A chain that rents and sells travel cameras needs a foldable camera quadcopter drone. Walkers carry it in a camera bag, unfold it by hand and film themselves and the landscape. They fly it outdoors in dry weather and light wind, mostly in a slow hover. The nose carries one stabilised 4K camera and no other payload. A white light facing forward shows the pilot which end is the front.

Rental aircraft come back with broken arms. The chain's counter staff have ordinary screwdrivers and no flight workshop, so they must be able to change an arm without opening the upper shell. Customers change the battery themselves, often with cold hands, and take out the memory card. A customer may also leave the aircraft on the ground with the video link running. The arms must stay open at full lift without a separate lock to forget.

| Need | Target or limit |
|---|---|
| Yearly volume | 20,000 |
| Take-off mass | 520 g |
| Hover on one battery | 0.37 h (22 min), at 68 W |
| Full lift | at least 1.8 times the weight |
| Folded, with propellers | within 260 x 240 x 125 mm |
| Camera tilt | from 20° up to straight down |
| Camera levelling | body banked 25° either way |
| Battery change | by hand, no tools |
| Arm change | screwdrivers only, upper shell stays shut |
| Memory card | microSD, reached from outside |
| Air temperature | 0 to 35 °C, video link also running on the ground |
| Safety | rotors dead while the power button is pressed and during a controller reset |

# The design

**What the hover asks for**

I start with the energy. 68 W for 0.37 h is 25 Wh. Three lithium-polymer cells in series, 11.1 V and 2.85 Ah, hold 31.6 Wh, so the flight uses 80% of them. Two cells would need half as much current again for the same power.

Large, slow propellers save hover power, so I want the largest that will fold: 180 mm. I count on 3.1 N a rotor at 9,000 rpm and 0.05 N·m of torque. A 2204 outrunner of 1,100 rpm/V gives 8.7 mN·m an ampere, so the peak takes 5.7 A, and its driver limits it to 7 A. At full speed the four shafts take 4 x 0.05 x 942 = 188 W. At 80% efficiency that is 21 A from the pack, and the cells allow 28.5 A.

The motors stand 241 mm apart in front, 260 mm behind and 180 mm from front to rear. In plan, the front and rear discs on one side miss each other by only 0.5 mm, so I set the rear rotors 12 mm higher. The front discs reach over the edge of the body, so the blades rise 4.2 mm to the tip. That leaves about 5 mm there; flat blades would leave about 1 mm.

**Arms as long as the gap between their hinges**

The two hinges on each side are 95 mm apart, and the arms are 96 and 87 mm long. With four upright hinges, each pod would fold into the root of the other arm. Arms of about 64 mm would keep the pods clear of those roots, but the rotor rows would then be 154 mm apart and the propellers no larger. The disc area would fall to 73%, and the ideal hover power would rise by 17%.

So I lean the front hinge by 24° about the arm's length. As it folds rearward through 110°, the front pod climbs about 37 mm and comes to rest above the rear hinge. The rear arm then swings forward 100° on an upright axis, beneath it. The price is a fixed order, front first, and a folded height of about 108 mm.

The lean also lets lift turn the front arm about its hinge: 3.1 N x 96 mm x sin 24° = 0.12 N·m. The motor's reaction adds 0.05, so 0.17 N·m tries to fold the arm. A sliding latch would hold it but can be forgotten. I use a sprung cam that rests on a ramp at each end of the travel and presses the arm against a stop. The spring gives 23.4 N/mm x 3.7 mm = 87 N, and the ramp rises 3 mm a radian, so it holds 0.26 N·m without friction. To fold the arm, the hand needs about 0.34 N·m at the crest, or 3.5 N at the pod, plus friction.

Pin, cam seat, cam, spring, washer and clip form one cartridge, the same in all four hinges. The pin's head and clip carry the spring's force, so it never pulls on the plastic. Seat and cam are metal-injection-moulded 420 stainless steel, hardened, because the ramps rub. The pin is headed from 304 wire.

The arms are glass-filled nylon, PA6-GF30. Carbon-fibre tube is lighter for its stiffness, but the front arms hold the 5 GHz antennas and carbon would screen them. A bonded cover closes each arm into a box around the motor wires. The rear arm comes from a two-plate mould, since its upright hinge bore opens downward. The leaning bore of the front arm needs a slide and drilling.

**Blades that open themselves**

Each blade swings on a shoulder screw and is flung open. At full speed a blade of about 2 g with its centre at 45 mm pulls 0.002 x 0.045 x 942² = 80 N. The eye has (7.2 - 2.8) x 2.4 = 10.6 mm² beside its hole, which gives 7.6 MPa. One or two small pips under blade and arm show which propeller belongs where.

**A camera under the nose**

The camera hangs in a yoke that rolls about the fore-and-aft axis and holds the pitch axis in two drums. Both motors drive directly, since gears would add play to the picture. Even 35 g lying 10 mm off the roll axis needs only 3.4 mN·m, and the roll motor gives 5 steadily. For pitch, 20 g at 10 mm needs 2 against 4. Four silicone dampers hang the assembly from the body. The roll stops at 32°, where the lower drum is still about 1.5 mm above the ground.

The yoke is die-cast A380 aluminium, and both its seats are reamed in one line. The camera's leads leave through a hollow pivot, so they twist as it pitches and don't drag around the outside.

**A battery that leaves by the tail**

A battery lifted out through the top would need a hatch where the satellite receiver wants its view of the sky. I make it a drawer instead. It slides in from the tail on ribs in the hull, and a sprung key on its lid catches in the tail cover. The user presses the key and pulls on a notch in the pack's end.

The main board lies under the battery and the video module under that. An extruded aluminium plate with six fins takes the module's heat out through the belly. The same plate is the service hatch: the arms' leads plug in behind it. A thermistor on its inner face plugs in there too, with a lead of about 50 mm, so that the plate can lie aside on the belly during an arm change. If that plug is off, nothing guards the plate, so the rotors don't start, and with the rotors stopped the processor switches the aircraft off. To change an arm, staff take out three screws for the plate and one for the hinge, draw the cartridge downward and slide the arm out sideways. The microSD slot opens through the left lower flank.

All six drives hang behind load switches that are off unless the processor holds them on. The power button opens those switches by itself.

**Making 20,000 a year**

The volume pays for moulds, so hull, mid frame, covers and bezel are PC-ABS, with walls of about 1 mm. The hull draws straight up and down without slides; only its two leaning screw holes are drilled afterwards. The mid frame needs two slides, for its vents and for the notches where the front arms land. Motors, cells, camera and radio modules are bought.

Boards go into the hull first, then the gimbal, plugged in while the hull is open. The upper body comes down complete and takes six screws from the belly. Arms, cartridges, leads, hatch, battery and propellers follow.

**Check against the brief**

- Volume: met for the mouldings. Even at two minutes a shot, one cavity makes 20,000 hulls in 667 hours. The assembly time has still to be worked out.
- Mass: missed. I estimate 598 g, 15% over. With walls already about 1 mm thick, I see no cheap way to lose 78 g.
- Hover: missed on that estimate. Power grows with mass to the power 1.5, so 68 W becomes 84 W and 22 min becomes 18. Larger cells would win back minutes but add mass, so I ask the chain: may the aircraft weigh 598 g and fly for 18 minutes, or are 520 g and 22 minutes worth a redesign? The moulds wait for its answer.
- Full lift: to be tested. 12.4 N against 5.9 N is 2.1. The centre of mass lies an estimated 7 mm behind the rotors' middle, so the rear pair has 1.96.
- Folded size: met, about 235 x 220 x 108 mm over the blades.
- Arms stay open: met by calculation, 0.26 against 0.17 N·m.
- Camera: met, 25° up, 90° down and 30° of roll each way.
- Arm change: met, with four screws.
- Battery change: to be tested. It needs no tool, but the forces on the battery's key and plug aren't worked out yet, so the change with cold hands has to be tried.
- Memory card: to be tested. Its slot opens to the outside, but a card pushed home ends about 1 mm inside the flank, so a fingernail must reach it. If it can't, the flank needs a finger notch, which isn't in the model yet.
- Forward light: met, with two white lamps in the nose.
- Temperature: missed on my estimate. On the ground, without the rotors' wash, I estimate the video module at 54 K above the air, or 89 °C on a 35 °C day. MicroSD cards are rated to 85 °C, and the bare belly plate could burn the hand that picks the aircraft up. So the processor reads the thermistor on the plate and throttles the module to hold the plate at 48 °C, at which bare metal can be held for ten minutes without a burn. If that isn't enough and the rotors stand still, it switches the aircraft off. On a 35 °C day the limit leaves 13 K, about a quarter of the 54. Whether the link keeps running on that has to be tested; if not, the plate must grow, which adds mass. The model doesn't have a larger plate. The cold end isn't shown either: at 0 °C the cells give less charge and voltage, so hover time and full lift must be measured there.
- Safety: to be tested on the first boards. The rotor controller's pin order must be confirmed before they are ordered.

Two weak spots come from the folding. I estimate that a push of more than about 13 N on an open front pod strains the hinge's mouldings. That stays open: the front lugs and knuckles must be made stronger before the moulds are cut, and the mass counted again. The give in the hinges may also bring the arms' first vibration down to 30 to 40 Hz. Hover is near 100 Hz, so the rotors pass through that range as they start, and I will measure it on the first sample. If it disturbs the flight control or the picture, the hinges must become stiffer.

design.py (build123d, millimetres) builds the pieces and their assembly, and ends with product, the parts list, where each made piece names the folder of its shop programs. Its other words: bodies: what moves as one, the first standing still; joins: how the copies of a body hold; joints: a tree, each at 0 in the pose drawn; stops: copies that meet at the end of a range; followers: pushed along until they touch; springs: their two ends; cables: drawn only; order: each copy with the way it comes from, and how far; show: about six seconds of the product at work; limbs: a latch, tab or flap that bends as part of its piece; yearly: how many are made in a year; spec: the ratings, loads, sizes and flows of such a product; drives: what moves each axis; tools: tool points with their payload; balances: it walks, flies, swims or balances. Part 1 of 3:

FILE: design.py
"""Folding camera quadcopter. The nose points to -y; +x is the aircraft's left."""
from functools import cache
from math import atan2, cos, degrees, hypot, radians, sin, tan

from build123d import *


# ---- Body: outlines list the left half as (x, y) or (x, y, corner radius)
WALL, HULL_WALL, TOP_WALL, TAIL_WALL = 1.1, 1, 1.05, 1
BELLY_Z, CHINE_Z, CHIN_Z, SEAM_Z, DECK_Z = 9, 15, 42.5, 47, 59
PLAN = [(16, -92, 14), (30, -87, 6), (37, -68), (38.5, -34), (32.5, -8), (32.5, 66), (39, 82, 3), (39.5, 112, 12), (34, 123, 8), (22, 127, 14)]
TUB_TOP = [(24, -70), (32.5, -66), (32, -48), (32, 66), (33.5, 84), (33.5, 112), (29, 122), (22, 125)]
TUB_CHINE = [(22.5, -58), (29.5, -54), (30.5, -46), (30.5, 66), (30.5, 84), (30, 110), (26, 119), (20, 122)]
TUB_BELLY = [(19, -52), (24, -50), (25, -44), (25, 66), (25, 84), (24.5, 106), (21.5, 113), (17, 115)]
CROWN = [(-96, 63.6), (-45, 68.4), (10, 70), (70, 68.5), (131, 64.5)]  # y, height of the top's middle
CROWN_R = 350  # across the top
FACETS = [(-94, 25.5, 22.5), (-68, 35.4, 24), (-34, 36.9, 23.5), (-8, 30.9, 23), (66, 30.9, 23), (82, 37.4, 23), (112, 37.9, 22.5), (129, 30, 21)]  # y, x of the lower edge, x of the crease
FACET_Z = 60.6
TAIL_SEAM = [(23, 78), (32.5, 66), (45, 50)]
TAIL_SLOPE = [(108, 66.5), (130, 60.4)]  # y, z
NOSE_Y, TAIL_Y = -81, 127
RECESS_W, RECESS_Y, RECESS_Z = 30, (79.5, 105), 59.2
CHEEK_Y, VENT_Y, VENT_Z = (-9, 9), (-3.5, 4), (55, 63)
TAIL_VENTS, TAIL_VENT_Z = [(92, 98), (99.5, 105.5)], (50.5, 56)
LAMP_X, LAMP_Z, LAMP_W, LAMP_H, LAMP_ANGLE = 21.5, 53, 13, 4.6, 20
BUTTON_Y, BUTTON_D, RING_D = 11, 11.4, 15
BUTTON_PLAY = 0.4  # under the ring, so that no tolerance holds the switch down
BAY_W, BAY_Y, BAY_Z = 43, (-76, -44.5), 53  # gimbal bay
CHIN, CHIN_ROOF = [(10, -95), (13, -87), (21.5, -86), (21.5, -70)], 45.9  # the notch between the lamps widens into room for the rolling drums
FLANK_SEAMS, SEAM_W, SEAM_DEEP = (-3, 11, 66), 0.6, 0.15  # y of the upright panel lines
TOWERS, PILLAR_SCREW = [(27, -68), (26.5, 106)], (34.2, 54)  # belly screws; the middle pair ties the rear lugs together
DOWEL, DOWEL_D, DOWEL_PLAY, GUSSET_T = (18, -47.5), 3.6, 0.3, 2.4  # they tie the upper front lugs to the bay's roof
# From, to, thickness and top: a rib behind the open stop, a strut from the bay's corner to the back of the lower front lug, and a pad behind its front
HINGE_RIBS = [((21.4, -46.2), (33, -46.2), 1.5, 37), ((20, -44), (32, -26), 1.5, 29.5), ((30.1, -46.2), (30.1, -39.5), 4, 26)]
GUIDES, GUIDE_X = [24, 70, 106], 20.65  # y of the ribs that carry the battery, and their foot
NOSE_GUIDE, NOSE_GUIDE_Z = [(20.75, -24), (20.75, -18), (22.1, -11.5)], 51.5  # x, y: it centres the pack before the blades meet
HATCH = [(9.7, -22.8), (9.7, -0.6), (11.5, 1.2), (11.5, 7.5), (17, 9), (17, 50), (15, 52)]  # under the heat sink, for the plugs
FEET = [(17, -30), (17, 98)]
LANDING_Y, LANDING_RIBS, COVER_BRACES = (-10.5, -9.7, -4.6), [(-10.4, -8.2), (-6.3, -4.5)], (33.5, 36.5)  # back the flank and the arm's cover where a folded front arm lands
TOP_POSTS, TAIL_POSTS = [(17, -56), (18.5, 66)], [(20.5, 87), (20.5, 102)]
LIGHT_SCREW_X, TAB_W, TAB_T = 7, 5.2, 1.25  # the front belly screws clamp the bezel's two tabs

# ---- Arms: x runs from the hinge to the rotor
FRONT = dict(at=(38, -40), heading=-31, fold=110, reach=96, lean=24, knuckle=41, rim=42, root=6.3, seam=(10, 19), top=[(0, 50), (67, 47)], under=[(0, 32), (67, 29.5)])
REAR = dict(at=(51, 54), heading=25, fold=-100, reach=87, lean=0, knuckle=36.9, rim=54, root=0, seam=(14.5, 14.5), top=[(14.5, 43.5), (58, 52.5)], under=[(14.5, 24.5), (58, 34.5)])
ARM_W, NECK_W, NECK, BEVEL, LAND, ARM_FLOOR = 18.6, 16.6, 29, 2, 0.55, 1.15
POD_D, POD_H, POD_BLEND, MOTOR_SUNK = 35, 21.5, 15, 4.5
TONGUE_W, TONGUE_SCREW, FLOOR_SCREW_Y, POD_FOOT = 10, 24.5, 12.6, (20.6, 7)  # the foot's diameter and depth
ROOT_RIB, BULKHEAD_T = (1.9, 3.4), 1.3  # y of the rib in the root, beside the wires' way
PIP_D, PIP_PITCH = 1.6, 3  # under blade and arm: one pip for a clockwise rotor, two for an anticlockwise one
LUG = [(30, 37.5), (63.5, 43, 12), (63.5, 66.5, 10), (30, 70)]
LUG_Z, PILLAR_X, SKIRT_Z = (16, 24.2, 43.7, 48.5), 38, 13.5  # lower and upper lug, bottom and top
STOP_X, STOP_H = 9.5, 3.5  # where the rear arm meets its two stops, and their height

# ---- Hinge cartridge, greased: z runs along the pin from the face of the lower lug
LUG_T, KNUCKLE_Z, KNUCKLE_DROP, UPPER_LUG_Z, BARREL_D = 3.4, (0.1, 19.3), 12.7, (19.5, 23.1), 12.4
MOUTH_D, MOUTH_Z, ROOM_D, ROOM_Z, KEYWAY_Z = 9.7, 2.9, 7.5, 17, 7.6  # in the knuckle, whose mouth turns on the cam seat
PIN_D, PIN_Z, PIN_HEAD, CLIP_D, CLIP_T, WASHER = 3, (0.2, 22.9), (5.5, 1), 2.3, 0.6, (3.2, 7, 0.5)  # groove for DIN 6799 2.3; head and clip carry the spring's thrust
PIN_LAND_D, PIN_GRIP = 3.1, 0.05  # the land under the head is pressed into the seat
JOURNAL_D, SEAT_HEX, SEAT_WALL, SEAT_EAR, SEAT_TURN = 9.6, 9.7, 0.7, (7.8, 0.8), 55  # the ear's reach and thickness
RAMP_LEAD, RAMP_R, RAMP_Z, CREST = 3, 3.3, (1.3, 2.9), 28  # helical, in mm a radian: 37 degrees; half the crest's angle
CAM_D, CAM_Z, CAM_KEY, LOBE_TIP = 7.2, (3.1, 4.3, 6.2), (9.4, 4.1), 6  # disc from, disc to, keys to; the keys' span and width; half the tip's angle
# 23.4 N/mm x 3.7 mm x RAMP_LEAD = 0.26 N m on the open stop without friction; full thrust and the motor's reaction put 0.17 N m on a front hinge
SPRING_D, SPRING_WIRE, SPRING_COILS, SPRING_Z, SPRING_FREE = 6.8, 1.2, 5, (CAM_Z[1], 15.6), 15

# ---- Rotors: z runs from the motor's mounting face
BELL_D, BELL_Z, COLLAR_Z, SHAFT_D, SHAFT_FLAT, SHAFT_Z = 27.9, (6.3, 15.5), 17.5, 5, 1.9, 30.5
MOTOR_PCD = 12  # four M2
HUB_D, BLADE_Z, PIVOT_R, ROOT_W, ROOT_T, EAR_T, FORK_PLAY = 16, 26, 13.5, 7.2, 2.4, 1.3, 0.1
HUB_TOP = BLADE_Z + ROOT_T / 2 + FORK_PLAY + EAR_T
CAP_H, CAP_D, SHOULDER_D = 7, 9, 2.6
LOWER_EAR_T, NUT_FLATS, NUT_H, NUT_SUNK = 1.6, 4, 2.2, 1.2  # ISO 10511 M2
PROP_D, CAMBER = 180, 0.06  # 3.1 N at 9,000 rpm
BLADE = [(4, 6.8, 0, 2.2, 0), (9, 10, 8, 2.2, 0), (14, 16.4, 16, 1.9, 0), (20, 19.6, 18, 1.7, 0.1), (28, 19, 16, 1.6, 0.5), (38, 17.2, 14, 1.5, 1.2), (50, 14.6, 12, 1.4, 2.1), (63, 11.6, 10, 1.3, 3.1), (77, 8, 8, 1.25, 4.2)]  # from the pivot, chord, pitch, thickness, rise; the front tips pass 5 mm over the top cover
BLADE_SWING = 101
ROTOR_ANGLES = (52, 138, 142, 63)

# ---- Camera and gimbal, about the point where the two axes cross
GIMBAL = (0, -80, 23)
CAMERA_W, CAMERA_Y, CAMERA_BAND, PLATE_T, CAMERA_SCREW, LENS_D = 27, (-9.5, 11), 2.3, 2.8, 10.1, 14
DRUM_D, DRUM_X, DRUM_CAP_X, SPIGOT_D = 18, (15.8, 24.8), (23, 27.3), 16.6
PITCH_MOTOR_D, PITCH_SHAFT_D, IDLER_D, IDLER_X, PIVOT_D, IDLER_GRIP = 14, 4, 12, 20, 8, 0.012
IDLER_W, IDLER_FLANGE = 3.5, (13.6, 0.8)  # MF128 bearing
YOKE_Y, YOKE_H, YOKE_T, ROLL_MOTOR_Y, ROLL_MOTOR_D, ROLL_PCD = 19.5, 8, 2.2, (22, 30), 18, 10
ROLL_STOP, ROLL_POST = 32, (10.2, 11.9, 18.5, 21.5)  # the roll axis homes on these posts, clear of floor and chin
MOUNT_Z, DAMPERS = (21.5, 23), [(12, 11), (12, 29)]
IMU_BOARD = (22.4, 9, 0.8)  # behind the image sensor

# ---- Battery and electronics
PACK_W, PACK_Y, PACK_Z, RAIL_X = 41.6, (-33, 126.5), (24, 54.5), 23
SKI, FINGER_NOTCH = (12, 3), (24, 33)  # length and rise of the rails' tips; width and floor of the pull in the pack's tail
SIDE_NOTCH_Y, SIDE_NOTCH_Z, SIDE_NOTCH_LEAN = (76, 112), 30, 3  # in both walls of the tray's empty tail
CELL, CELL_Y, CELL_Z, TAB, TAB_X = (38, 82, 8.2), 21, 27, (5, 6.6, 0.2), 14  # 2.4 mm to swell before both pads are solid
LATCH_Y, LATCH_T, KEY_Y, KEY_W, KEY_Z, KEY_PRESS, KEY_STOP_Y = 65, 1.7, (81, 89, 99.5), 18, 60.4, 8.5, 93
PLUG_W, PLUG_Z, PLUG_SCREW, PLUG_GAP = 18, (39, 47), (12.5, -38.5), 0.5
PACK_BOARD, PACK_BOARD_Y, TAB_SLOT = (38.4, 27, 1), -26, (5.8, 0.7)
MAIN_BOARD, MAIN_AT, MAIN_SCREWS = (41, 102, 1.2), (0, 19, 17.2), [(17, -10), (17, 64)]
SINK_W, SINK_Y, SINK_T, FIN_H, FIN_X, SINK_SCREWS = 37, (-24.5, 58), 0.85, 3, (3.5, 7, 10.5), [(14.5, 4.5), (-14.5, 4.5), (0, 55)]
VIDEO_W, VIDEO_Y, VIDEO_Z, VIDEO_SCREWS = 29, (-24.2, 0), 12.9, [(-12.2, -20), (12.2, -3.5)]
CAN, CAN_Y, CARD_X, CARD_Y = (17, 15, 2.6), -14, 24.5, (-24, -12.6)  # the slot takes a microSD card, 11 x 1
FLOW_AT, FLOW_SCREW_X = (0, 84, 14.5), 9
PLATE_SENSOR, PLATE_SENSOR_AT = (3, 5, 0.8), (-5, 3.5)  # thermistor on the heat sink, behind the thermal pad
GNSS_Y, GNSS_SCREW_X = 46, 13
BUTTON_BOARD, BUTTON_SCREW_X, BUTTON_PLUG, SWITCH_H = (30, 20, 1), 11.5, (-11.6, 6.2), 4.3
LIGHT_BOARD, LIGHT_LEAD_Y = (52, 8, 1), 2.4
SUPPLY_Y, SUPPLY_X, SIGNAL_X = -28, (-0.3, -7), -11.9  # where the contact block's leads meet the main board: plus, minus, signals
PHASE_X, PHASE_Y, PHASE_PITCH, PHASE_SOCKET_H = 13.5, (15.5, 32.5), 2.3, 5  # the rotor motors' sockets, under the main board
# Side-entry sockets: x, y, the side to which they open, and whether they lie under the board
PLUGS = dict(pitch=(17, -25.8, 1, False), roll=(-17, -25.8, -1, False), video=(17, -1, 1, False), camera=(-18, -1, -1, False), flow=(0, 66.6, 0, False),
             receiver=(5, 47, 1, True), button=(-5, 47, -1, True), lights=(-3, 4.5, -1, True), plate=(5, 4.5, 0, True))
SH_ENTRY, SUR_ENTRY = (1.5, 1.5), (0.5, 0.9)  # where a lead ends in a JST SH socket, and in the camera's JST SUR: out from its middle, and off the board

CUT, KEEP = Mode.SUBTRACT, Mode.INTERSECT
HERE = Location()


# ---------------------------------------------------------------- sketches and features

def pairs(half):
    """The points on both sides of the middle plane; for an outline, its whole."""
    return [*half, *[(-p[0], *p[1:]) for p in reversed(half)]]


def sided(points, side):
    return [(side * p[0], *p[1:]) for p in points]


def rect(u0, u1, v0, v1, r=0):
    return [(u0, v0, r), (u1, v0, r), (u1, v1, r), (u0, v1, r)]


def polar(r, angle):
    return r * cos(radians(angle)), r * sin(radians(angle))


def hexagon(flats):
    return [polar(flats / 2 / cos(radians(30)), a) for a in range(0, 360, 60)]


def along(rows, x):
    """The value at x on the straight lines through rows of (x, value)."""
    a, b = next(((a, b) for a, b in zip(rows, rows[1:]) if x <= b[0]), rows[-2:])
    return a[1] + (b[1] - a[1]) * (x - a[0]) / (b[0] - a[0])


def corners(points):
    """Each corner with the ways to its two neighbours, and its radius."""
    flat = [Vector(p[0], p[1]) for p in points]
    return [(p, (flat[k - 1] - p).normalized(), (flat[(k + 1) % len(flat)] - p).normalized(), (*points[k], 0)[2]) for k, p in enumerate(flat)]


def inset(points, d):
    """The outline moved inward by d."""
    turn = 1 if sum(a[0] * b[1] - b[0] * a[1] for a, b in zip(points, [*points[1:], points[0]])) > 0 else -1
    out = []
    for p, back, on, r in corners(points):
        m, n = Vector(back.Y, -back.X) * turn, Vector(-on.Y, on.X) * turn
        q = p + (m + n) * (d / (1 + m.dot(n)))
        out.append((q.X, q.Y, r and max(r - d * (1 if on.cross(back).Z * turn > 0 else -1), 0.3)))
    return out


def space(u, v, w, axis):
    return Vector({"z": (u, v, w), "y": (u, w, v), "x": (w, u, v)}[axis])


def sketch(points, w, axis="z", at=HERE):
    """An outline of lines and corner arcs, square to an axis at w."""
    marks = []
    for p, back, on, r in corners(points):
        half = radians(back.get_angle(on)) / 2
        marks.append([space(q.X, q.Y, w, axis) for q in ([p + back * (r / tan(half)), p + (back + on).normalized() * (r / sin(half) - r), p + on * (r / tan(half))] if r else [p])])
    edges = []
    for mark, after in zip(marks, [*marks[1:], marks[0]]):
        edges += [Edge.make_three_point_arc(*mark)] if len(mark) == 3 else []
        edges.append(Edge.make_line(mark[-1], after[0]))
    return Face(Wire(edges)).moved(at)


def tiers(*levels, axis="z", at=HERE, mode=Mode.ADD):
    """Straight flanks through outlines, each given as (points, w)."""
    return loft([sketch(points, w, axis, at) for points, w in levels], ruled=True, mode=mode)


def pad(points, w0, w1, draft=0, axis="z", at=HERE, mode=Mode.ADD):
    """An outline extruded from w0 to w1; with draft it narrows on the way."""
    if draft:
        return tiers((points, w0), (inset(points, abs(w1 - w0) * tan(radians(draft))), w1), axis=axis, at=at, mode=mode)
    way = Plane(at).from_local_coords(space(0, 0, w1 - w0, axis)) - at.position
    return extrude(sketch(points, w0, axis, at), amount=abs(w1 - w0), dir=way.normalized(), mode=mode)


def turned(profile, u=0, v=0, axis="z", at=HERE, mode=Mode.ADD):
    """A profile of (radius, w) revolved about the axis through (u, v)."""
    face = Face(Wire.make_polygon([space(u + r, v, w, axis) for r, w in profile]))
    return revolve(face.moved(at), Axis(space(u, v, 0, axis), space(0, 0, 1, axis)).located(at), mode=mode)


def peg(u, v, w0, w1, d, draft=0, axis="z", at=HERE, mode=Mode.ADD):
    """A round boss or hole, d across at w0; with draft it narrows on the way."""
    return turned([(0, w0), (d / 2, w0), (d / 2 - abs(w1 - w0) * tan(radians(draft)), w1), (0, w1)], u, v, axis, at, mode)


def pilot(u, v, w0, w1, screw=2, axis="z"):
    """The blind hole of a thread-forming screw, with its lead-in."""
    r, way = 0.41 * screw, 1 if w1 > w0 else -1
    turned([(0, w0), (r + 0.25, w0), (r + 0.02, w0 + 0.3 * way), (r + 0.02 - 0.01 * abs(w1 - w0), w1), (0, w1)], u, v, axis, mode=CUT)


def arm_place(arm, side):
    return Pos(side * arm["at"][0], arm["at"][1], 0) * Rot(0, 0, 90 - side * (90 - arm["heading"]))


def knuckle_place(arm, side=1):
    return Pos(0, 0, arm["knuckle"]) * Rot(side * arm["lean"], 0, 0) * Pos(0, 0, -KNUCKLE_DROP)


def hinge_place(arm, side):
    return arm_place(arm, side) * knuckle_place(arm, side)


def fold(arm, side):
    """The front arms fold rearward, the rear arms forward."""
    return side * arm["fold"]


def seat_place(arm, side):
    return hinge_place(arm, side) * Rot(0, 0, SEAT_TURN if fold(arm, side) > 0 else -SEAT_TURN)


def spot(place, x=0, y=0, z=0):
    return tuple((place * Pos(x, y, z)).position)


def pips(count, x, height):
    """Low cones in a row, hanging from a face whose height at x is given."""
    for u in (x + k * PIP_PITCH for k in range(count)):
        peg(u, 0, height(u) + 0.5, height(u) - 0.5, PIP_D + 0.3, 10)


# ---------------------------------------------------------------- hull

FRONT_SOCKET = (-52, -43, -26.5, -13.5)  # y: the opening's front, the lug's two sides, the opening's rear
SOCKET_Z = 30.5
BELLY_SCREWS = pairs([(*TOWERS[0], SEAM_Z - 1.4), (*PILLAR_SCREW, LUG_Z[2] - 1.4), (*TOWERS[1], SEAM_Z - 1.4)])  # the seats of their heads


@cache
def hull_body(wall):
    """The hull's outside, or with a wall the room in it."""
    over = 1 if wall else 0
    with BuildPart() as body:
        tiers((inset(pairs(TUB_BELLY), 0.45 * wall), BELLY_Z + wall), (inset(pairs(TUB_CHINE), wall), CHINE_Z + 0.45 * wall), (inset(pairs(TUB_TOP), wall), SEAM_Z + over))
        tiers((inset(pairs(PLAN), 4 + 0.45 * wall), CHIN_Z + wall), (inset(pairs(PLAN), 1.35 * wall - 0.4 * over), SEAM_Z + 0.45 * over))
    return body.part


def bay(wall):
    return rect(-BAY_W / 2 - wall, BAY_W / 2 + wall, BAY_Y[0] - wall, BAY_Y[1] + wall, 2 + wall)


def front_lug(side):
    """The plan of a front hinge's lower lug."""
    x = spot(hinge_place(FRONT, 1), z=-LUG_T)[0] + 7.4
    return sided([(28, FRONT_SOCKET[1]), (x, FRONT_SOCKET[1], 7), (x, FRONT_SOCKET[2], 7), (28, FRONT_SOCKET[2])], side)


@cache
def over_front_lug(side, sunk=0):
    """All that lies above that lug's leaning face."""
    with BuildPart() as room:
        pad(front_lug(side), 10, 70)
        pad(rect(-30, 30, -30, 30), -sunk, -40, at=hinge_place(FRONT, side), mode=CUT)
    return room.part


def front_socket(side, mode=Mode.ADD):
    y0, y1, _, y2 = FRONT_SOCKET
    return pad([(y0, SEAM_Z + 1), (y0 + 0.3, 41.5), (y1 - 4, 41.3), (y1 - 0.5, SOCKET_Z), (-29, SOCKET_Z), (y2 - 0.5, 38), (y2, SEAM_Z + 1)], side * 26, side * 45, axis="x", mode=mode)


def battery_mouth(mode=Mode.ADD):
    return pad(pairs([(PACK_W / 2 + 0.5, SEAM_Z + 1), (PACK_W / 2 + 0.1, PACK_Z[0] - 0.3)]), 115, 130, axis="y", mode=mode)


def clevis_gap(side, mode=Mode.ADD):
    """The room between the rear lugs, with the round corner of its window."""
    return pad([(side * PILLAR_X, LUG_Z[1], 3), (side * 70, LUG_Z[1]), (side * 70, 46), (side * (PILLAR_X - 0.25), 46)], 30, 75, axis="y", mode=mode)


def shoulder_plan(side):
    """The plan of the block on which a front arm's root lands when it is open."""
    at = arm_place(FRONT, 1)
    front, rear, back = (spot(at, x, y)[:2] for x, y in ((FRONT["root"], -11.4), (FRONT["root"], -3.1), (2.6, -3.1)))
    return sided([(30, front[1]), front, rear, back, (30, back[1])], side)


def beside_knuckle(side, wall=0):
    """All that lies on the knuckle's side of that block's leaning back."""
    return pad(rect(-30, 30, -side * (BARREL_D / 2 + 0.65 + wall), side * 30), -20, 40, at=hinge_place(FRONT, side), mode=Mode.PRIVATE)


def rear_stops(side):
    """Two low blocks on the lower lug, on which the arm's flanks land, open and folded."""
    with BuildPart() as blocks:
        behind = sided([(44, 66.5), (53.4, 64.2), (57.9, 65.6), (56.8, 70, 1.5), (44, 69.4)], side)
        pad(behind, LUG_Z[1], LUG_Z[1] + STOP_H, 1)
        pad(behind, LUG_Z[1], LUG_Z[1] - 3, 1)
        pad(sided([(PILLAR_X - 1, 39.9), (46.5, 41), (46.5, 44.4), (PILLAR_X - 1, 44.8)], side), LUG_Z[1] - 0.5, LUG_Z[1] + STOP_H, 1)
        flanks = arm_flanks(REAR, 0, LUG_Z[1], mode=Mode.PRIVATE)
        for angle in (0, fold(REAR, side)):
            add(flanks.moved(arm_place(REAR, side) * Rot(0, 0, angle)), mode=CUT)
    return blocks.part


def chin(wall, mode=Mode.ADD):
    return pad(inset(pairs(CHIN), -wall), 40, CHIN_ROOF + wall, 1, mode=mode)


def card_slot(mode=Mode.ADD):
    return pad(rect(*CARD_Y, VIDEO_Z - 1.9, VIDEO_Z + 0.1), CARD_X, 33, axis="x", mode=mode)


def seat_socket(z):
    """The hexagon in a lower lug, which tapers as the seat does."""
    return hexagon(SEAT_HEX + 0.05 - 2 * (z + LUG_T) * tan(radians(0.55)))


@cache
def hull_room():
    with BuildPart() as room:
        add(hull_body(HULL_WALL))
        for side in (1, -1):
            pad(sided([(28, 38.7), (PILLAR_X - 1.4, 40.3), (PILLAR_X - 1.4, 67.9), (28, 68.8)], side), LUG_Z[2] + 1, LUG_Z[0] + 1.7, 0.7)
        pad(bay(HULL_WALL + 0.35), 0, BAY_Z, 0.7, mode=CUT)
        chin(WALL + 0.2, CUT)
        for x, y in pairs(TOWERS):
            peg(x, y, 5, SEAM_Z + 2, 7, 0.55, mode=CUT)
        for side in (1, -1):
            for y in GUIDES:
                pad(sided(rect(GUIDE_X, 41 if y > 60 else 33, y - 0.8, y + 0.8), side), 8, SEAM_Z + 2, 0.52, mode=CUT)
            for a, b, t, top in HINGE_RIBS:
                (x0, y0), (x1, y1) = sided((a, b), side)
                pad(rect(0, hypot(x1 - x0, y1 - y0), -t / 2, t / 2), 8, top, 0.52, at=Pos(x0, y0, 0) * Rot(0, 0, degrees(atan2(y1 - y0, x1 - x0))), mode=CUT)
            peg(*sided([PILLAR_SCREW], side)[0], LUG_Z[0], LUG_Z[2] + 2, 6.8, 0.55, mode=CUT)
            pad(sided(rect(21, 29, TOWERS[0][1] - 1.5, TOWERS[0][1] + 1.5), side), 40, SEAM_Z + 2, 1, mode=CUT)
        for x, y in pairs(FEET):
            peg(x, y, 12, 4.2, 8.8, 6)
    return room.part


def make_hull(drilled=True):
    with BuildPart() as hull:
        add(hull_body(0))
        pad(bay(HULL_WALL + 0.35 - 44 * tan(radians(0.7))), 44, BAY_Z + WALL, 0.7)
        for x, y in pairs(FEET):
            peg(x, y, BELLY_Z + 0.5, 3, 10.8, 6)
        for side in (1, -1):  # rear clevis: pillar and lower lug
            lug = sided([(28, 37.2), *LUG[1:3], (28, 70.2)], side)
            tiers((inset(lug, 1), LUG_Z[0]), (inset(lug, 0.3), LUG_Z[0] + 1), (lug, LUG_Z[2]))
            add(pad(inset(lug, 1.35), LUG_Z[0], SKIRT_Z, 2, mode=Mode.PRIVATE) & pad(sided([(42, LUG_Z[0]), (44, SKIRT_Z), (70, SKIRT_Z), (70, LUG_Z[0])], side), 30, 75, axis="y", mode=Mode.PRIVATE))  # round skirt
            add(clevis_gap(side, Mode.PRIVATE) & pad(inset(lug, -1), 10, LUG_Z[2] + 1, mode=Mode.PRIVATE) - hull_body(0), mode=CUT)
            add(rear_stops(side))
            add(pad(shoulder_plan(side), 30, SEAM_Z, mode=Mode.PRIVATE) - beside_knuckle(side))
            hollow = pad(sided([(32.3, -51.8), (36.4, -51.8), (39, -47.4), (36.5, -45.8), (32.3, -45.8)], side), 29, 40, 1, mode=Mode.PRIVATE)
            add(hollow - beside_knuckle(side, 1.3) - pad([(-48, 40), (-45, 31), (-44, 41)], -45, 45, axis="x", mode=Mode.PRIVATE), mode=CUT)
        add(hull_room(), mode=CUT)
        pad(bay(0.35), 0, BAY_Z, 0.7, mode=CUT)
        chin(0, CUT)
        for side in (1, -1):
            pad(inset(sided(LUG, side), -0.15), LUG_Z[2], SEAM_Z + 1, -1, mode=CUT)
            x, y = side * REAR["at"][0], REAR["at"][1]
            ear, under = spot(seat_place(REAR, side), -SEAT_EAR[0]), LUG_Z[1] - LUG_T
            pocket = pad(inset(sided([(PILLAR_X - 2.7, 38.4), *LUG[1:3], (PILLAR_X - 2.7, 69.4)], side), 2.5), SKIRT_Z - 1, LUG_Z[1] - 1.5, 1, mode=Mode.PRIVATE)
            add(pocket - peg(x, y, LUG_Z[1], under, BARREL_D + 1.8, 1, mode=Mode.PRIVATE) - peg(*ear[:2], LUG_Z[1], under, 4.6, 1, mode=Mode.PRIVATE), mode=CUT)
            pilot(*ear[:2], under, LUG_Z[1], 1.7)
            pad(sided(rect(PILLAR_X - 3, PILLAR_X + 1, 58, 64.5), side), LUG_Z[2], 28, 1, mode=CUT)  # way of the motor wires
            # front socket and its leaning lug
            front_socket(side, CUT)
            add(over_front_lug(side, LUG_T) - over_front_lug(side) - hull_body(HULL_WALL))
            add(over_front_lug(side), mode=CUT)
            for arm in (FRONT, REAR):
                tiers(*((seat_socket(z), z) for z in (-LUG_T - 0.1, 0.1)), at=seat_place(arm, side), mode=CUT)
            if drilled:
                peg(-SEAT_EAR[0], 0, -LUG_T - 0.1, 0.1, 1.4, at=seat_place(FRONT, side), mode=CUT)
            # panel lines of the flank
            flank = Pos(side * TUB_CHINE[3][0], 0, CHINE_Z) * Rot(0, side * 2.7, 0)
            for line in (*(rect(y - SEAM_W / 2, y + SEAM_W / 2, 1, 33) for y in FLANK_SEAMS[:2]), rect(-2.7, 23, 19.7, 20.3), rect(-14, 10.7, 10.7, 11.3), rect(23, 33, 4, 22, 1.5)):
                pad(line, -side * 0.1, side * 1, axis="x", at=flank, mode=CUT)
        for x, y, z in BELLY_SCREWS:
            peg(x, y, 5, z, 5, 0.55, mode=CUT)
            peg(x, y, z - 1, z + 4, 2.3, mode=CUT)
        for x, y in pairs([(DOWEL[0] + DOWEL_PLAY / 3, DOWEL[1])]):  # the play lies outboard, since thrust pushes the dowels inward
            peg(x, y, BAY_Z - 1, BAY_Z + 2, DOWEL_D + DOWEL_PLAY, mode=CUT)
        pad(rect(-60, 60, -40, 140), SEAM_Z, SEAM_Z + 5, mode=CUT)
        battery_mouth(CUT)
        # posts of the main board, video module, flow sensor, heat sink and contact block
        for places, top, depth in ((pairs(MAIN_SCREWS), MAIN_AT[2], 5.8), (VIDEO_SCREWS, VIDEO_Z, VIDEO_Z - BELLY_Z), (pairs([(FLOW_SCREW_X, FLOW_AT[1])]), FLOW_AT[2], 4.6)):
            for x, y in places:
                peg(x, y, BELLY_Z + 0.5, top, 4.2, 1)
                pilot(x, y, top, top - depth, 2 if depth > 5 else 1.7)
        for x, y in SINK_SCREWS:
            peg(x, y, BELLY_Z + 0.5, BELLY_Z + 5.4, 4.2, 1)
            pilot(x, y, BELLY_Z, BELLY_Z + 4.3, 1.7)
        for x, y in pairs([PLUG_SCREW]):
            peg(x, y, BELLY_Z + 0.5, PLUG_Z[0], 4.5, 0.55)
            stop = PACK_Y[0] + (SEAM_Z - BELLY_Z - 0.5) * tan(radians(0.6))  # the battery's nose lands on this rib, which leads its push into the bay's wall
            pad(rect(x - 0.8, x + 0.8, BAY_Y[1] + 0.6, stop), BELLY_Z + 0.5, PLUG_Z[0] - 0.5, 0.6)
            pilot(x, y, PLUG_Z[0], PLUG_Z[0] - 7)
        pad(pairs(HATCH), BELLY_Z - 1, BELLY_Z + 2, mode=CUT)
        card_slot(CUT)
        pad(rect(-5.5, 5.5, FLOW_AT[1] - 6, FLOW_AT[1] + 6, 3), BELLY_Z - 1, BELLY_Z + 2, mode=CUT)
        for x, y in pairs(DAMPERS):
            turned([(0, BAY_Z), (1.9, BAY_Z), (1.6, BAY_Z + 0.3), (1.6, BAY_Z + 2), (0, BAY_Z + 2)], x, GIMBAL[1] + y, mode=CUT)
        pad(rect(-8, 8, -67, -57, 2), BAY_Z - 1, BAY_Z + 2, mode=CUT)  # way of the gimbal's cables
    return hull.part


# ---------------------------------------------------------------- mid frame, nose and covers

FRAME_SCREWS = [*pairs([(GNSS_SCREW_X, GNSS_Y)]), *pairs([(BUTTON_SCREW_X, BUTTON_Y)])]
SWING_SLOT = [(-52.5, 46), (-52, 51), (-43, 51.5), (-36, 54), (-20, 57), (-10.2, 57), (-9.7, 46)]  # y, z: the front arm climbs in it
TAIL_MOUTH = pairs([(RAIL_X + 0.6, 46), (RAIL_X + 0.4, DECK_Z - WALL)])  # x, z: the battery passes
TAIL_PANEL = rect(88, 109, 48.8, 57.6, 1)  # y, z


def band(wall, z):
    """The outline of the frame's flank at a height."""
    return inset(pairs(PLAN), wall + 0.5 * (z - SEAM_Z) / (DECK_Z - SEAM_Z))


def cheek(side, wall, mode=Mode.ADD):
    y0, y1 = CHEEK_Y
    low, high = rect(25, 31.9, y0, y1), rect(25.3, 28, y0 + 0.4, y1 - 2.5)
    return tiers((inset(sided(low, side), wall), DECK_Z - 0.1 - 1.5 * wall), (inset(sided(high, side), 0.8 * wall), 65.3 - wall), mode=mode)


def vent(mode=Mode.ADD, side=1):
    (y0, y1), (z0, z1) = VENT_Y, VENT_Z
    return pad([(y0, z0), (y1 - 1.5, z0), (y1, z0 + 2.5), (y1, z1), (y0, z1)], side * 36, side * 27.4, 2, axis="x", mode=mode)


def landing(y):
    """x, z of the three edges of the notch in which the folded front arm lands, with its flank and its cover's bevel alike, so that nothing wedges it along the hinge."""
    at = arm_place(FRONT, 1) * knuckle_place(FRONT) * Rot(0, 0, FRONT["fold"]) * knuckle_place(FRONT).inverse()

    def point(x, drop):
        z = along(top_line(FRONT, drop), x)
        return spot(at, x, half_width(FRONT, x) - ((FRONT["rim"] - BEVEL - z) * tan(radians(1)) if drop else BEVEL - 0.3), z)

    return [tuple(along([(p[1], p[k]) for p in (point(20, drop), point(50, drop))], y) for k in (0, 2)) for drop in (BEVEL + 1.3, BEVEL - LAND + 0.1, 0)]


def landing_ribs(side):
    return [pad(sided(rect(RAIL_X + 0.8, 34, y0, y1), side), 65, SEAM_Z + 0.5, 0.6, mode=Mode.PRIVATE) for y0, y1 in LANDING_RIBS]


def gusset(side, x, y):
    """From the upper front lug at x, y to its dowel."""
    u, v, roof, r = side * DOWEL[0], DOWEL[1], BAY_Z + WALL + 0.2, DOWEL_D / 2
    at, length = Pos(u, v, 0) * Rot(0, 0, degrees(atan2(y - v, x - u))), hypot(x - u, y - v) - 3.3
    with BuildPart() as web:
        pad(rect(0, length, -GUSSET_T / 2, GUSSET_T / 2), DECK_Z - 0.5, SEAM_Z + 1, 0.6, at=at)
        pad([(-1, 40), (-1, roof), (5, roof), (5.5, roof - 2), (length, SEAM_Z + 1), (length, 40)], -2, 2, axis="y", at=at, mode=CUT)
        turned([(0, DECK_Z - 0.5), (r + 0.06, DECK_Z - 0.5), (r, BAY_Z - 0.3), (r - 0.5, BAY_Z - 1.3), (0, BAY_Z - 1.3)], u, v)
    return web.part


def make_mid_frame():
    under = DECK_Z - WALL
    with BuildPart() as room:
        tiers((band(WALL, 42), 42), (band(WALL, under), under))
        pad([(-100, 40), (NOSE_Y + WALL - 0.15, 40), (NOSE_Y + WALL + 0.07, 60), (-100, 60)], -50, 50, axis="x", mode=CUT)
        for x, y in pairs(TOWERS):
            peg(x, y, DECK_Z, SEAM_Z, 4.5, 1, mode=CUT)
            pad(sided(rect(abs(x), 42, y - 0.6, y + 0.6), 1 if x > 0 else -1), DECK_Z, SEAM_Z, 0.6, mode=CUT)
        for x, y in FRAME_SCREWS:
            peg(x, y, DECK_Z, PACK_Z[1] + 0.3, 4, 1, mode=CUT)
        for side in (1, -1):
            for x, y0, y1 in ((8, -24, 76), (17, 72, 122)):  # these ribs keep the battery down; their ends lead it in
                rib = pad(sided(rect(x, x + 1.1, y0, y1), side), DECK_Z, PACK_Z[1] + 0.3, 1, mode=Mode.PRIVATE)
                add(rib - pad([(y1 - 6, PACK_Z[1]), (y1 + 1, PACK_Z[1]), (y1 + 1, under)], -25, 25, axis="x", mode=Mode.PRIVATE), mode=CUT)
            pad(sided([*NOSE_GUIDE, *((x + 1.2, y) for x, y in reversed(NOSE_GUIDE))], side), DECK_Z, NOSE_GUIDE_Z, 0.52, mode=CUT)
            add(landing_ribs(side), mode=CUT)
    with BuildPart() as frame:
        tiers((band(0, SEAM_Z), SEAM_Z), (band(0, DECK_Z), DECK_Z))
        pad([(-100, 40), (NOSE_Y - 0.2, 40), (NOSE_Y, 60), (-100, 60)], -50, 50, axis="x", mode=CUT)
        for side in (1, -1):  # rear clevis: upper lug and the wedge on it
            lug = sided(LUG, side)
            tiers((lug, LUG_Z[2]), (inset(lug, 0.1), LUG_Z[3] - 0.7), (inset(lug, 0.8), LUG_Z[3]))
            tiers((sided([(30, 39), (36, 40), (44, 66), (30, 68)], side), LUG_Z[3] - 0.5), (sided([(30, 50), (32.6, 50.5), (36, 66), (30, 67)], side), 52))
            pad(sided([(33, 39.4), (62.2, 44.2, 10.7), (62.2, 65.3, 8.7), (33, 68.4)], side), LUG_Z[2] - 1, LUG_Z[3] - 1.4, 1, mode=CUT)
            x, y = side * REAR["at"][0], REAR["at"][1]
            peg(x, y, LUG_Z[3] - 0.5, LUG_Z[2], 7.4, 1)
            for rib in (y - 2.5, y + 2.5):
                pad(sided(rect(32.5, 62.4, rib - 0.5, rib + 0.5), side), LUG_Z[3] - 0.9, LUG_Z[2] + 0.3, 1)
            pad(sided(rect(32, PILLAR_SCREW[0] + 2.3, y - 2.5, y + 2.5), side), LUG_Z[3] - 0.9, LUG_Z[2], 1)
            cheek(side, 0)
        add(room.part, mode=CUT)
        for side in (1, -1):
            add(cheek(side, WALL, Mode.PRIVATE) - landing_ribs(side), mode=CUT)
            vent(CUT, side)
            pad(TAIL_PANEL, side * 41, side * 38.75, 2, axis="x", mode=CUT)
            for y0, y1 in TAIL_VENTS:
                pad(rect(y0, y1, *TAIL_VENT_Z), side * 40, side * 36.5, 1, axis="x", mode=CUT)
            pad(SWING_SLOT, side * 29, side * 45, axis="x", mode=CUT)
            front, middle, rear = ((landing(y), y) for y in LANDING_Y)
            tiers(*[(sided([(edges[0][0], 46), (36, 46), (36, edges[2][1]), *edges[::-1]], side), y) for edges, y in (front, rear)], axis="y", mode=CUT)
            tiers(*[(sided([(31.6, edges[0][1] - 4), (edges[0][0], edges[0][1] - 1), *edges, (31.6, DECK_Z - 0.1)], side), y) for edges, y in (middle, rear)], axis="y")  # stop of the folded front arm
            hinge = hinge_place(FRONT, side)
            (z0, z1), r = UPPER_LUG_Z, PIN_D / 2 + 0.03
            x, y, z = spot(hinge, z=(z0 + z1) / 2)
            add(peg(x, y, DECK_Z - 0.3, 44, 8.6, 0.6, mode=Mode.PRIVATE) - pad(rect(-20, 20, -20, 20), z0, 0, at=hinge, mode=Mode.PRIVATE))  # front hinge: upper lug
            add(gusset(side, x, y))
            add(peg(x, y, DECK_Z + 1, 44, 6, 0.6, mode=Mode.PRIVATE) - pad(rect(-20, 20, -20, 20), z1, 0, at=hinge, mode=Mode.PRIVATE), mode=CUT)
            for arm in (FRONT, REAR):  # bore of the pin
                turned([(0, z0 - 0.1), (r + 0.4, z0 - 0.1), (r, z0 + 0.3), (r, z1 + 0.2), (0, z1 + 0.2)], at=hinge_place(arm, side), mode=CUT)
            for y, low in zip(FLANK_SEAMS, (SEAM_Z, SEAM_Z, 52.3)):
                line = pad(sided(rect(30, 36, y - SEAM_W / 2, y + SEAM_W / 2), side), low, VENT_Z[0] + 1 if y < VENT_Y[1] else DECK_Z, mode=Mode.PRIVATE)
                add(line - tiers(*((band(SEAM_DEEP, z), z) for z in (SEAM_Z, DECK_Z)), mode=Mode.PRIVATE), mode=CUT)
            for opening in (rect(21, 31, -64, -52, 2), rect(23, 28, -36, -27, 1.5), rect(11, 19, -40, 2, 2), rect(16.5, 29, 20, 53, 2), rect(11, 14, 54, 67, 1.4), rect(24, 35, 84, 102, 2), rect(23, 30, 66, 78, 2), rect(20.5, 33, 111, 118, 2)):  # for cables, and to save weight
                pad(sided(opening, side), under - 1, DECK_Z + 1, mode=CUT)
            pad([(side * LIGHT_SCREW_X + u, v, r) for u, v, r in ((-2.3, 46, 0), (2.3, 46, 0), (2.15, LAMP_Z + 2.15, 2.1), (-2.15, LAMP_Z + 2.15, 2.1))], NOSE_Y - 1, NOSE_Y + 2, axis="y", mode=CUT)
        pad([(-2.6, 46), (2.6, 46), (2.4, 56.5), (-2.4, 56.5)], NOSE_Y - 1, NOSE_Y + 2, axis="y", mode=CUT)
        pad(TAIL_MOUTH, 120, 130, axis="y", mode=CUT)
        for opening in (rect(-14, 14, -76, -44, 3), rect(-6.5, 6.5, -40, 2, 3), rect(-6.5, 6.5, 20, 74, 3)):  # behind the recess the deck is whole: the battery's key slides out under it
            pad(opening, under - 1, DECK_Z + 1, mode=CUT)
        pad(rect(-RECESS_W / 2 - 1.6, RECESS_W / 2 + 1.6, RECESS_Y[0] - 1.6, RECESS_Y[1] + 1.6, 3), under - 1, DECK_Z + 1, mode=CUT)
        for x, y in pairs(TOWERS[:1]):
            pad(rect(x - TAB_W / 2 - 0.2, x + TAB_W / 2 + 0.2, NOSE_Y - 1, y + 3.5), SEAM_Z - 1, SEAM_Z + TAB_T, mode=CUT)
            pad(rect(x - TAB_W / 2 - 0.2, x + TAB_W / 2 + 0.2, NOSE_Y - 1, NOSE_Y + 2), SEAM_Z, SEAM_Z + TAB_T + 0.3, mode=CUT)
        for x, y in pairs(TOWERS):
            pilot(x, y, SEAM_Z + TAB_T * (y == TOWERS[0][1]), SEAM_Z + 8)
        for x, y in pairs([PILLAR_SCREW]):
            pilot(x, y, LUG_Z[2], LUG_Z[2] + 6.2)
        for x, y in FRAME_SCREWS:
            peg(x, y, DECK_Z - 0.5, DECK_Z + 1, 4, 1)
            pilot(x, y, DECK_Z + 1, DECK_Z - 3.5, 1.7)
        for x, y in pairs(TOP_POSTS + TAIL_POSTS):
            peg(x, y, under - 1, DECK_Z + 1, 2.3, mode=CUT)
    return frame.part


def lamp(w, h):
    """The eight-sided outline of a headlight."""
    return [(u * (w / 2 - c), v * (h / 2 - e)) for u, v, c, e in ((1, -1, 0.35 * h, 0), (1, -1, 0, 0.35 * h), (1, 1, 0, 0.35 * h), (1, 1, 0.35 * h, 0), (-1, 1, 0.35 * h, 0), (-1, 1, 0, 0.35 * h), (-1, -1, 0, 0.35 * h), (-1, -1, 0.35 * h, 0))]


def lamp_face(side):
    """Where the headlight's slanted face lies, seen from the lamp's middle at y = 0."""
    return Pos(0, along([PLAN[0][:2], PLAN[1][:2]], LAMP_X), 0) * Rot(0, 0, side * LAMP_ANGLE)


def make_nose_bezel(drilled=True):
    back = NOSE_Y - 0.1
    with BuildPart() as room:
        pad(rect(-27.6, 27.6, SEAM_Z + 1.3, DECK_Z - 1.3), back + 1, -95, 1, axis="y")
        pad(inset(pairs(PLAN), 2), 40, 65, mode=KEEP)
        for x in (LIGHT_SCREW_X, -LIGHT_SCREW_X):
            peg(x, LAMP_Z, -95, back - LIGHT_BOARD[2], 4.4, 1, axis="y", mode=CUT)
    with BuildPart() as bezel:
        tiers((band(0, SEAM_Z), SEAM_Z), (band(0, DECK_Z), DECK_Z))
        pad(rect(-40, 40, SEAM_Z + 0.05, DECK_Z - 0.05), back, -95, 0.6, axis="y", mode=KEEP)
        for side in (1, -1):
            at = Pos(side * LAMP_X, 0, LAMP_Z)
            add(pad(lamp(19, 10.8), -84, -96, 2, axis="y", at=at, mode=Mode.PRIVATE) - pad(rect(-20, 20, -9, 9), -0.7, -15, axis="y", at=at * lamp_face(side), mode=Mode.PRIVATE))
        add(room.part, mode=CUT)
        pad(rect(-10.5, 10.5, 49.6, 56, 1), -93, -91.2, 3, axis="y", mode=CUT)
        for side in (1, -1):
            at = Pos(side * LAMP_X, 0, LAMP_Z)
            tiers((lamp(LAMP_W + 3.4, LAMP_H + 4), -0.8), (lamp(LAMP_W + 1.2, LAMP_H + 0.6), 0.4), axis="y", at=at * lamp_face(side), mode=CUT)
            pad(lamp(LAMP_W + 0.2, LAMP_H + 0.2), back + 1, -95, 0.6, axis="y", at=at, mode=CUT)
            pilot(side * LIGHT_SCREW_X, LAMP_Z, back - LIGHT_BOARD[2], -88, axis="y")
        for x, y in pairs(TOWERS[:1]):
            pad(rect(x - TAB_W / 2, x + TAB_W / 2, SEAM_Z - 0.13, SEAM_Z + TAB_T + 0.13), back - 0.5, y + 3, 0.55, axis="y")
            if drilled:
                peg(x, y, SEAM_Z - 1, SEAM_Z + 2, 2.2, mode=CUT)
    return bezel.part


def make_headlight_lens():
    """A hollow cap that goes in from behind and stands on the light board."""
    board = NOSE_Y - 0.1 - LIGHT_BOARD[2]
    with BuildPart() as hollow:
        pad(lamp(LAMP_W - 2, LAMP_H - 1.8), board + 1, -95, 1, axis="y")
        pad(rect(-20, 20, -9, 9), 1.3, -15, axis="y", at=lamp_face(1), mode=CUT)
    with BuildPart() as lens:
        pad(lamp(LAMP_W, LAMP_H), board, -95, 0.6, axis="y")
        pad(rect(-20, 20, -9, 9), -0.1, -15, axis="y", at=lamp_face(1), mode=CUT)
        add(pad(rect(-4, 4, -3.6, 3.6), board, -95, 1, axis="y", mode=Mode.PRIVATE) - pad(rect(-20, 20, -9, 9), 2.15, -15, axis="y", at=lamp_face(1), mode=Mode.PRIVATE))  # shoulder behind the bezel
        add(hollow.part, mode=CUT)
        pad(rect(-3, 3, -2.3, 2.3), board + 1, board - 2.5, 1, axis="y", mode=CUT)
    return lens.part


def crown_z(y):
    return Edge.make_spline([Vector(*p) for p in CROWN]).intersect(Axis((y, 0, 0), (0, 1, 0)))[0].Y

@cache
def cover_body(wall):
    """The faceted top from nose to tail, or with a wall the room under it."""
    over, sag = 2 if wall else 0, lambda x: CROWN_R - (CROWN_R**2 - x**2) ** 0.5
    with BuildPart() as top:
        tiers(*[(inset(pairs(PLAN), 0.6 + 1.15 * wall + d), DECK_Z + z) for d, z in ((0, -over), (0, LAND), (6.5, 12))])
        rows = []
        for y, edge, crease in FACETS:
            slope = (crown_z(y) - sag(crease) - FACET_Z) / (edge - crease)
            z = lambda x: FACET_Z + (edge - x) * slope - wall * hypot(1, slope)
            rows.append((pairs([(edge + 7, 45), (edge + 7, z(edge + 7)), (crease - 5, z(crease - 5)), (crease - 6, 80)]), y))
        tiers(*rows, axis="y", mode=KEEP)
        arcs = [Wire([Edge.make_three_point_arc((-45, y, z - wall - sag(45)), (0, y, z - wall), (45, y, z - wall - sag(45))), *Wire.make_polygon([(45, y, z - wall - sag(45)), (45, y, 50), (-45, y, 50), (-45, y, z - wall - sag(45))], close=False).edges()]) for y, z in CROWN]
        loft([Face(arc) for arc in arcs], mode=KEEP)
        (y0, _), (y1, z1) = TAIL_SLOPE
        pad([(y0 - 8, along(TAIL_SLOPE, y0 - 8) - wall), (y1, z1 - wall), (y1, 80), (y0 - 8, 80)], -50, 50, axis="x", mode=CUT)
    return top.part


def behind_seam(gap):
    return inset(pairs([*TAIL_SEAM, (50, 140)]), -gap)


def cover_posts(places):
    for x, y in pairs(places):
        top = crown_z(y) - x * x / (2 * CROWN_R) - 0.7
        peg(x, y, top, DECK_Z, 4.3, 1)
        pilot(x, y, DECK_Z, max(top - 0.55, DECK_Z + 5.4))


def make_top_cover():
    with BuildPart() as cover:
        add(cover_body(0))
        add(cover_body(TOP_WALL), mode=CUT)
        pad(behind_seam(0.15), DECK_Z - 1, 75, -0.6, mode=CUT)
        for side in (1, -1):
            pad(sided(rect(24.8, 40, CHEEK_Y[0] - 0.2, CHEEK_Y[1] + 0.2), side), DECK_Z - 1, 75, -0.6, mode=CUT)
        cover_posts(TOP_POSTS)
        peg(0, BUTTON_Y, crown_z(BUTTON_Y) - 0.8, crown_z(BUTTON_Y) - 2, RING_D + 2.4)
        peg(0, BUTTON_Y, 75, crown_z(BUTTON_Y) - 1.1, RING_D + 0.1, mode=CUT)
        peg(0, BUTTON_Y, 75, 60, RING_D - 1.5, mode=CUT)
    return cover.part


def recess(wall, mode=Mode.ADD):
    return pad(rect(-RECESS_W / 2 - wall, RECESS_W / 2 + wall, RECESS_Y[0] - wall, RECESS_Y[1] + wall, 2.5 + wall), 70, RECESS_Z - wall, 4, mode=mode)


def make_tail_cover():
    with BuildPart() as cover:
        add(cover_body(0))
        add(cover_body(TAIL_WALL) - recess(WALL, Mode.PRIVATE), mode=CUT)
        add(recess(WALL, Mode.PRIVATE) & pad(rect(-30, 30, 70, 115), 55, DECK_Z + 1, mode=Mode.PRIVATE))
        pad(behind_seam(-0.1), DECK_Z - 2, 75, 0.6, mode=KEEP)
        recess(0, CUT)
        window = rect(-KEY_W / 2 - 0.5, KEY_W / 2 + 0.5, 85, KEY_Y[2] + 0.2, 1)  # the battery's key catches in it
        pad(inset(window, -1.2), RECESS_Z, RECESS_Z + 0.6, 10)
        pad(window, RECESS_Z - 2, RECESS_Z + 1, mode=CUT)
        cover_posts(TAIL_POSTS)
    return cover.part


def make_button_ring():
    r, bore = RING_D / 2, BUTTON_D / 2 + 0.15
    with BuildPart() as ring:
        turned([(bore, -2), (r - 0.8, -2), (r - 0.8, -1.1), (r, -1.1), (r, -0.1), (r - 0.5, 0.3), (bore + 0.4, 0.3), (bore, -0.1)])
    return ring.part


def make_power_button():
    """z = 0 is the top of the cover; the stem stands on the switch."""
    r, flange, stem = BUTTON_D / 2, -2 - BUTTON_PLAY, DECK_Z + 1 + BUTTON_BOARD[2] + SWITCH_H - crown_z(BUTTON_Y)
    with BuildPart() as button:
        turned([(0, stem), (1.2, stem), (1.3, -1.3), (r - 1.1, -1.3), (r - 1, flange - 1), (r + 0.9, flange - 1), (r + 0.9, flange), (r, flange), (r, -0.2), (r - 0.3, 0.1), (3.8, 0.1), (3.5, -0.25), (3.2, 0.1), (0, 0.1)])
    return button.part


# ---------------------------------------------------------------- arms and hinges

def top_line(arm, drop=0):
    """x, z along the arm's top, over the neck and the pod."""
    rows = [(-12, arm["top"][0][1]), *arm["top"], (arm["reach"] - POD_D / 2, arm["rim"]), (arm["reach"] + 20, arm["rim"])]
    return [(x, z - drop) for x, z in rows]


def under_line(arm, rise=0):
    rows = [(-12, arm["under"][0][1]), *arm["under"], (arm["reach"] - POD_D / 2, arm["rim"] - POD_H), (arm["reach"] + 20, arm["rim"] - POD_H)]
    return [(x, z + rise) for x, z in rows]


def blend(arm):
    """Centre of the arc from the neck's side into the pod."""
    y = NECK_W / 2 + POD_BLEND
    return arm["reach"] - ((POD_D / 2 + POD_BLEND) ** 2 - y * y) ** 0.5, y


def half_width(arm, x):
    cx, cy = blend(arm)
    return cy - (POD_BLEND**2 - (x - cx) ** 2) ** 0.5 if x > cx else along([(0, ARM_W / 2), (cx, NECK_W / 2)], x)


def arm_outline(arm, z, d):
    """The plan of knuckle, beam, neck and pod, d inside the skin."""
    (cx, cy), reach, r, w = blend(arm), arm["reach"], POD_D / 2 - d, ARM_W / 2 - d
    turn = atan2(reach - cx, cy)
    arc = lambda a, s: (cx + (POD_BLEND + d) * sin(a), s * (cy - (POD_BLEND + d) * cos(a)), z)
    return Face(Wire([
        Edge.make_line((0, -w, z), arc(0, -1)), Edge.make_three_point_arc(arc(0, -1), arc(turn / 2, -1), arc(turn, -1)),
        Edge.make_three_point_arc(arc(turn, -1), (reach + r, 0, z), arc(turn, 1)),
        Edge.make_three_point_arc(arc(turn, 1), arc(turn / 2, 1), arc(0, 1)), Edge.make_line(arc(0, 1), (0, w, z)),
        Edge.make_three_point_arc((0, w, z), (-w, 0, z), (0, -w, z))]))


def arm_flanks(arm, wall, z0=15, z1=60, mode=Mode.ADD, draft=1):
    """The upright faces all round; they narrow downward."""
    return loft([arm_outline(arm, z, wall + (arm["rim"] - BEVEL - z) * tan(radians(draft))) for z in (z0, z1)], ruled=True, mode=mode)


def bevelled_top(arm, xs, ruled=True, mode=Mode.ADD):
    """The strip that lies on the beam, with a bevel on each side."""
    rows = [(x, half_width(arm, x), along(top_line(arm), x)) for x in xs]
    return loft([sketch(pairs([(w, z - BEVEL), (w, z - BEVEL + LAND), (w - BEVEL + 0.3, z)]), x, "x") for x, w, z in rows], ruled=ruled, mode=mode)


def beyond_seam(arm, gap):
    """The plan of all that lies outboard of the seam between root and cover."""
    x = lambda y: along([(-ARM_W / 2, arm["seam"][0]), (ARM_W / 2, arm["seam"][1])], y) + gap
    return [(x(-25), -25), (130, -25), (130, 25), (x(25), 25)]


def root_end(arm):
    return arm["seam"][1] + 1.2


@cache
def arm_channel(front):
    """The room for the wires under the cover."""
    arm = FRONT if front else REAR
    with BuildPart() as room:
        arm_flanks(arm, WALL)
        pad([*under_line(arm, ARM_FLOOR), (130, 62), (-12, 62)], -25, 25, axis="y", mode=KEEP)
        pad(rect(root_end(arm) - 0.5, arm["reach"] - 13, -25, 25), 60, 15, 0.6, mode=KEEP)
        peg(arm["reach"], 0, 15, 61, POD_D - 0.3, 0.7, mode=CUT)
    return room.part


def root_hollow(arm):
    """The root is closed on top and open below. A rib parts it: one pocket ends at a bulkhead, the other leads the wires into the beam."""
    start, end = arm["root"] + 1.5 if arm["lean"] else -20, root_end(arm)
    with BuildPart() as room:
        arm_flanks(arm, 1.5 if arm["lean"] else 1.75, draft=-0.7)
        pad(rect(start, end + 0.8, -25, 25), 15, 60, 0.6, mode=KEEP)
        pad([*top_line(arm, BEVEL), (130, 62), (-12, 62)], -25, 25, axis="y", mode=CUT)
        (y0, y1), x = ROOT_RIB, start - 1 if arm["lean"] else STOP_X
        pad([(x, y0), (end - BULKHEAD_T - 0.45, y0), (end - BULKHEAD_T - 0.45, -25), (end + 5, -25), (end + 5, y1), (x, y1)], 50, 15, 0.52, mode=CUT)
        if not arm["lean"]:
            pad(rect(STOP_X - 0.85, STOP_X + 0.85, -25, 25), 42, 15, 0.55, mode=CUT)  # this wall bears on the stops
    return room.part


def wire_window(mode=Mode.ADD):
    """Through the rear arm's cross wall, wide enough for the motor's plug; it opens upward under the lug."""
    return pad(rect(STOP_X - 1.5, STOP_X + 1.5, 3.4, 6.7), 44, 28.8, 0.55, mode=mode)


@cache
def plain_arm(front, drilled):
    arm = FRONT if front else REAR
    reach, edge, deck, knuckle = arm["reach"], arm["rim"] - BEVEL, arm["rim"] - MOTOR_SUNK, knuckle_place(arm)
    with BuildPart() as part:
        arm_flanks(arm, 0)
        pad([*under_line(arm), *reversed(top_line(arm, BEVEL))], -25, 25, axis="y", mode=KEEP)
        if arm["lean"]:
            add(bevelled_top(arm, (0, root_end(arm) + 5), mode=Mode.PRIVATE) - pad(beyond_seam(arm, 0), 15, 60, mode=Mode.PRIVATE))
            pad(rect(-20, arm["root"], -25, 25), 15, 60, mode=CUT)
        else:
            top = arm["top"][0][1]
            add(loft([arm_outline(arm, top - BEVEL, 0.15), arm_outline(arm, top, 1.6)], ruled=True, mode=Mode.PRIVATE) - pad(beyond_seam(arm, 0), 15, 60, mode=Mode.PRIVATE))
        add(root_hollow(arm), mode=CUT)
        add(arm_channel(arm is FRONT), mode=CUT)
        # knuckle: barrel, mouth, the cam's keyways and the spring's room
        r, (z0, z1), key = BARREL_D / 2, KNUCKLE_Z, CAM_KEY[1] / 2 + 0.03
        if arm["lean"]:
            x, w = arm["root"], ROOM_D / 2 + 0.15
            pad([(-r, -r, r - 0.4), (x, -r - 0.25), (x, r + 0.25), (-r, r, r - 0.4)], z0, z1, at=knuckle)
            pad(pairs([(key + 0.1, MOUTH_Z - 0.1), (key + 0.1, KEYWAY_Z), (w, KEYWAY_Z), (w, ROOM_Z + 0.1)]), -r - 0.3, MOUTH_D / 2 + 0.05, 0.52, axis="x", at=knuckle, mode=CUT)  # the room opens to the side
            for d, z in ((MOUTH_D, MOUTH_Z), (ROOM_D, KEYWAY_Z + 0.5)) if drilled else ():
                turned([(0, z0), (d / 2, z0), (d / 2, z), (0, z + 0.3 * d)], at=knuckle, mode=CUT)
            x = arm["root"] + 1.6
            pad([(x, 15), (x + 7.6, 15), (x + 7, 43, 3.3), (x + 0.3, 43, 3.3)], ROOT_RIB[1] + 1, 12, axis="y", mode=CUT)  # way of the wires
        else:
            peg(0, 0, z1 - 0.5, z0, BARREL_D + 0.3, 0.7, at=knuckle)
            pad(rect(r - 0.6, STOP_X, -0.65, 0.65), arm["top"][0][1] - BEVEL + 0.2, arm["under"][0][1] + 1.5, 0.55)
            pad([(-1.1, 6.7), (-1.8, 11), (-12, 11), (-12, -0.6), (-6.9, -0.4), (-5.4, 4.6)], 20, 34, 0.6, mode=CUT)  # way of the wires
            wire_window(CUT)
            turned([(0, z0), (MOUTH_D / 2 + 0.3, z0), (MOUTH_D / 2 + 0.04, z0 + 0.25), (MOUTH_D / 2, MOUTH_Z), (ROOM_D / 2 + 0.08, MOUTH_Z + 0.6), (ROOM_D / 2 - 0.1, ROOM_Z), (0, ROOM_Z)], at=knuckle, mode=CUT)
            add(pad(rect(-r, r, -key - 0.04, key + 0.04), MOUTH_Z, KEYWAY_Z, 0.52, at=knuckle, mode=Mode.PRIVATE) & peg(0, 0, MOUTH_Z, KEYWAY_Z, MOUTH_D, 0.52, at=knuckle, mode=Mode.PRIVATE), mode=CUT)
        if drilled:
            peg(0, 0, ROOM_Z - 1, z1 + 0.1, PIN_D + 0.1, at=knuckle, mode=CUT)
        # pod: the motor's deck, and the hollow under it
        peg(reach, 0, edge + 1, deck, POD_D - 4, 1, mode=CUT)
        pad(rect(reach - 20, reach - 14, -3, 3), deck, edge + 4, mode=CUT)
        peg(reach, 0, arm["rim"] - POD_H, deck - 1.6, POD_D - 2.45, 0.7, mode=CUT)
        peg(reach, 0, deck - 2, deck + 1, 6, mode=CUT)
        for a in range(45, 360, 90):
            x, y = polar(MOTOR_PCD / 2, a)
            peg(reach + x, y, deck - 2, deck + 1, 2.2, mode=CUT)
        for side in (1, -1):
            peg(reach, side * FLOOR_SCREW_Y, deck - 1, arm["rim"] - POD_H, 3.9, 0.55)
            pad(rect(reach - 0.6, reach + 0.6, side * FLOOR_SCREW_Y, side * 16.6), deck - 1, arm["rim"] - POD_H + 1.2, 0.55)
            pilot(reach, side * FLOOR_SCREW_Y, arm["rim"] - POD_H, arm["rim"] - POD_H + 8, 1.7)
        for x in (reach - NECK,) if arm["lean"] else (reach - NECK, arm["seam"][0]):  # seams of the neck and the root
            add(pad(rect(x - 0.2, x + 0.2, -12, 12), 15, along(top_line(arm, BEVEL), x) + 0.1, mode=Mode.PRIVATE) - arm_flanks(arm, 0.12, mode=Mode.PRIVATE), mode=CUT)
        # post for the cover's tongue
        x, over_floor = reach - TONGUE_SCREW, pad([*under_line(arm, 0.7), (130, 62), (-12, 62)], -25, 25, axis="y", mode=Mode.PRIVATE)
        add(peg(x, 0, 20, tongue_seat(arm) - 1, 4.2, 0.55, mode=Mode.PRIVATE) & over_floor)
        pilot(x, 0, tongue_seat(arm) - 1, tongue_seat(arm) - 8, 1.7)
    return part.part


def tongue_seat(arm):
    """Height of the head's seat in the cover's tongue."""
    return along(top_line(arm), arm["reach"] - TONGUE_SCREW) - 2.4


def make_arm(arm, count, drilled=True):
    """A left arm with so many pips."""
    with BuildPart() as marked:
        add(plain_arm(arm is FRONT, drilled))
        pips(count, arm["reach"] - NECK - 8, lambda x: along(under_line(arm), x))
    return marked.part


def make_front_arm_left():
    return make_arm(FRONT, 1)


def make_front_arm_right():
    return mirror(make_arm(FRONT, 2), Plane.XZ)


def make_rear_arm_left():
    return make_arm(REAR, 2)


def make_rear_arm_right():
    return mirror(make_arm(REAR, 1), Plane.XZ)
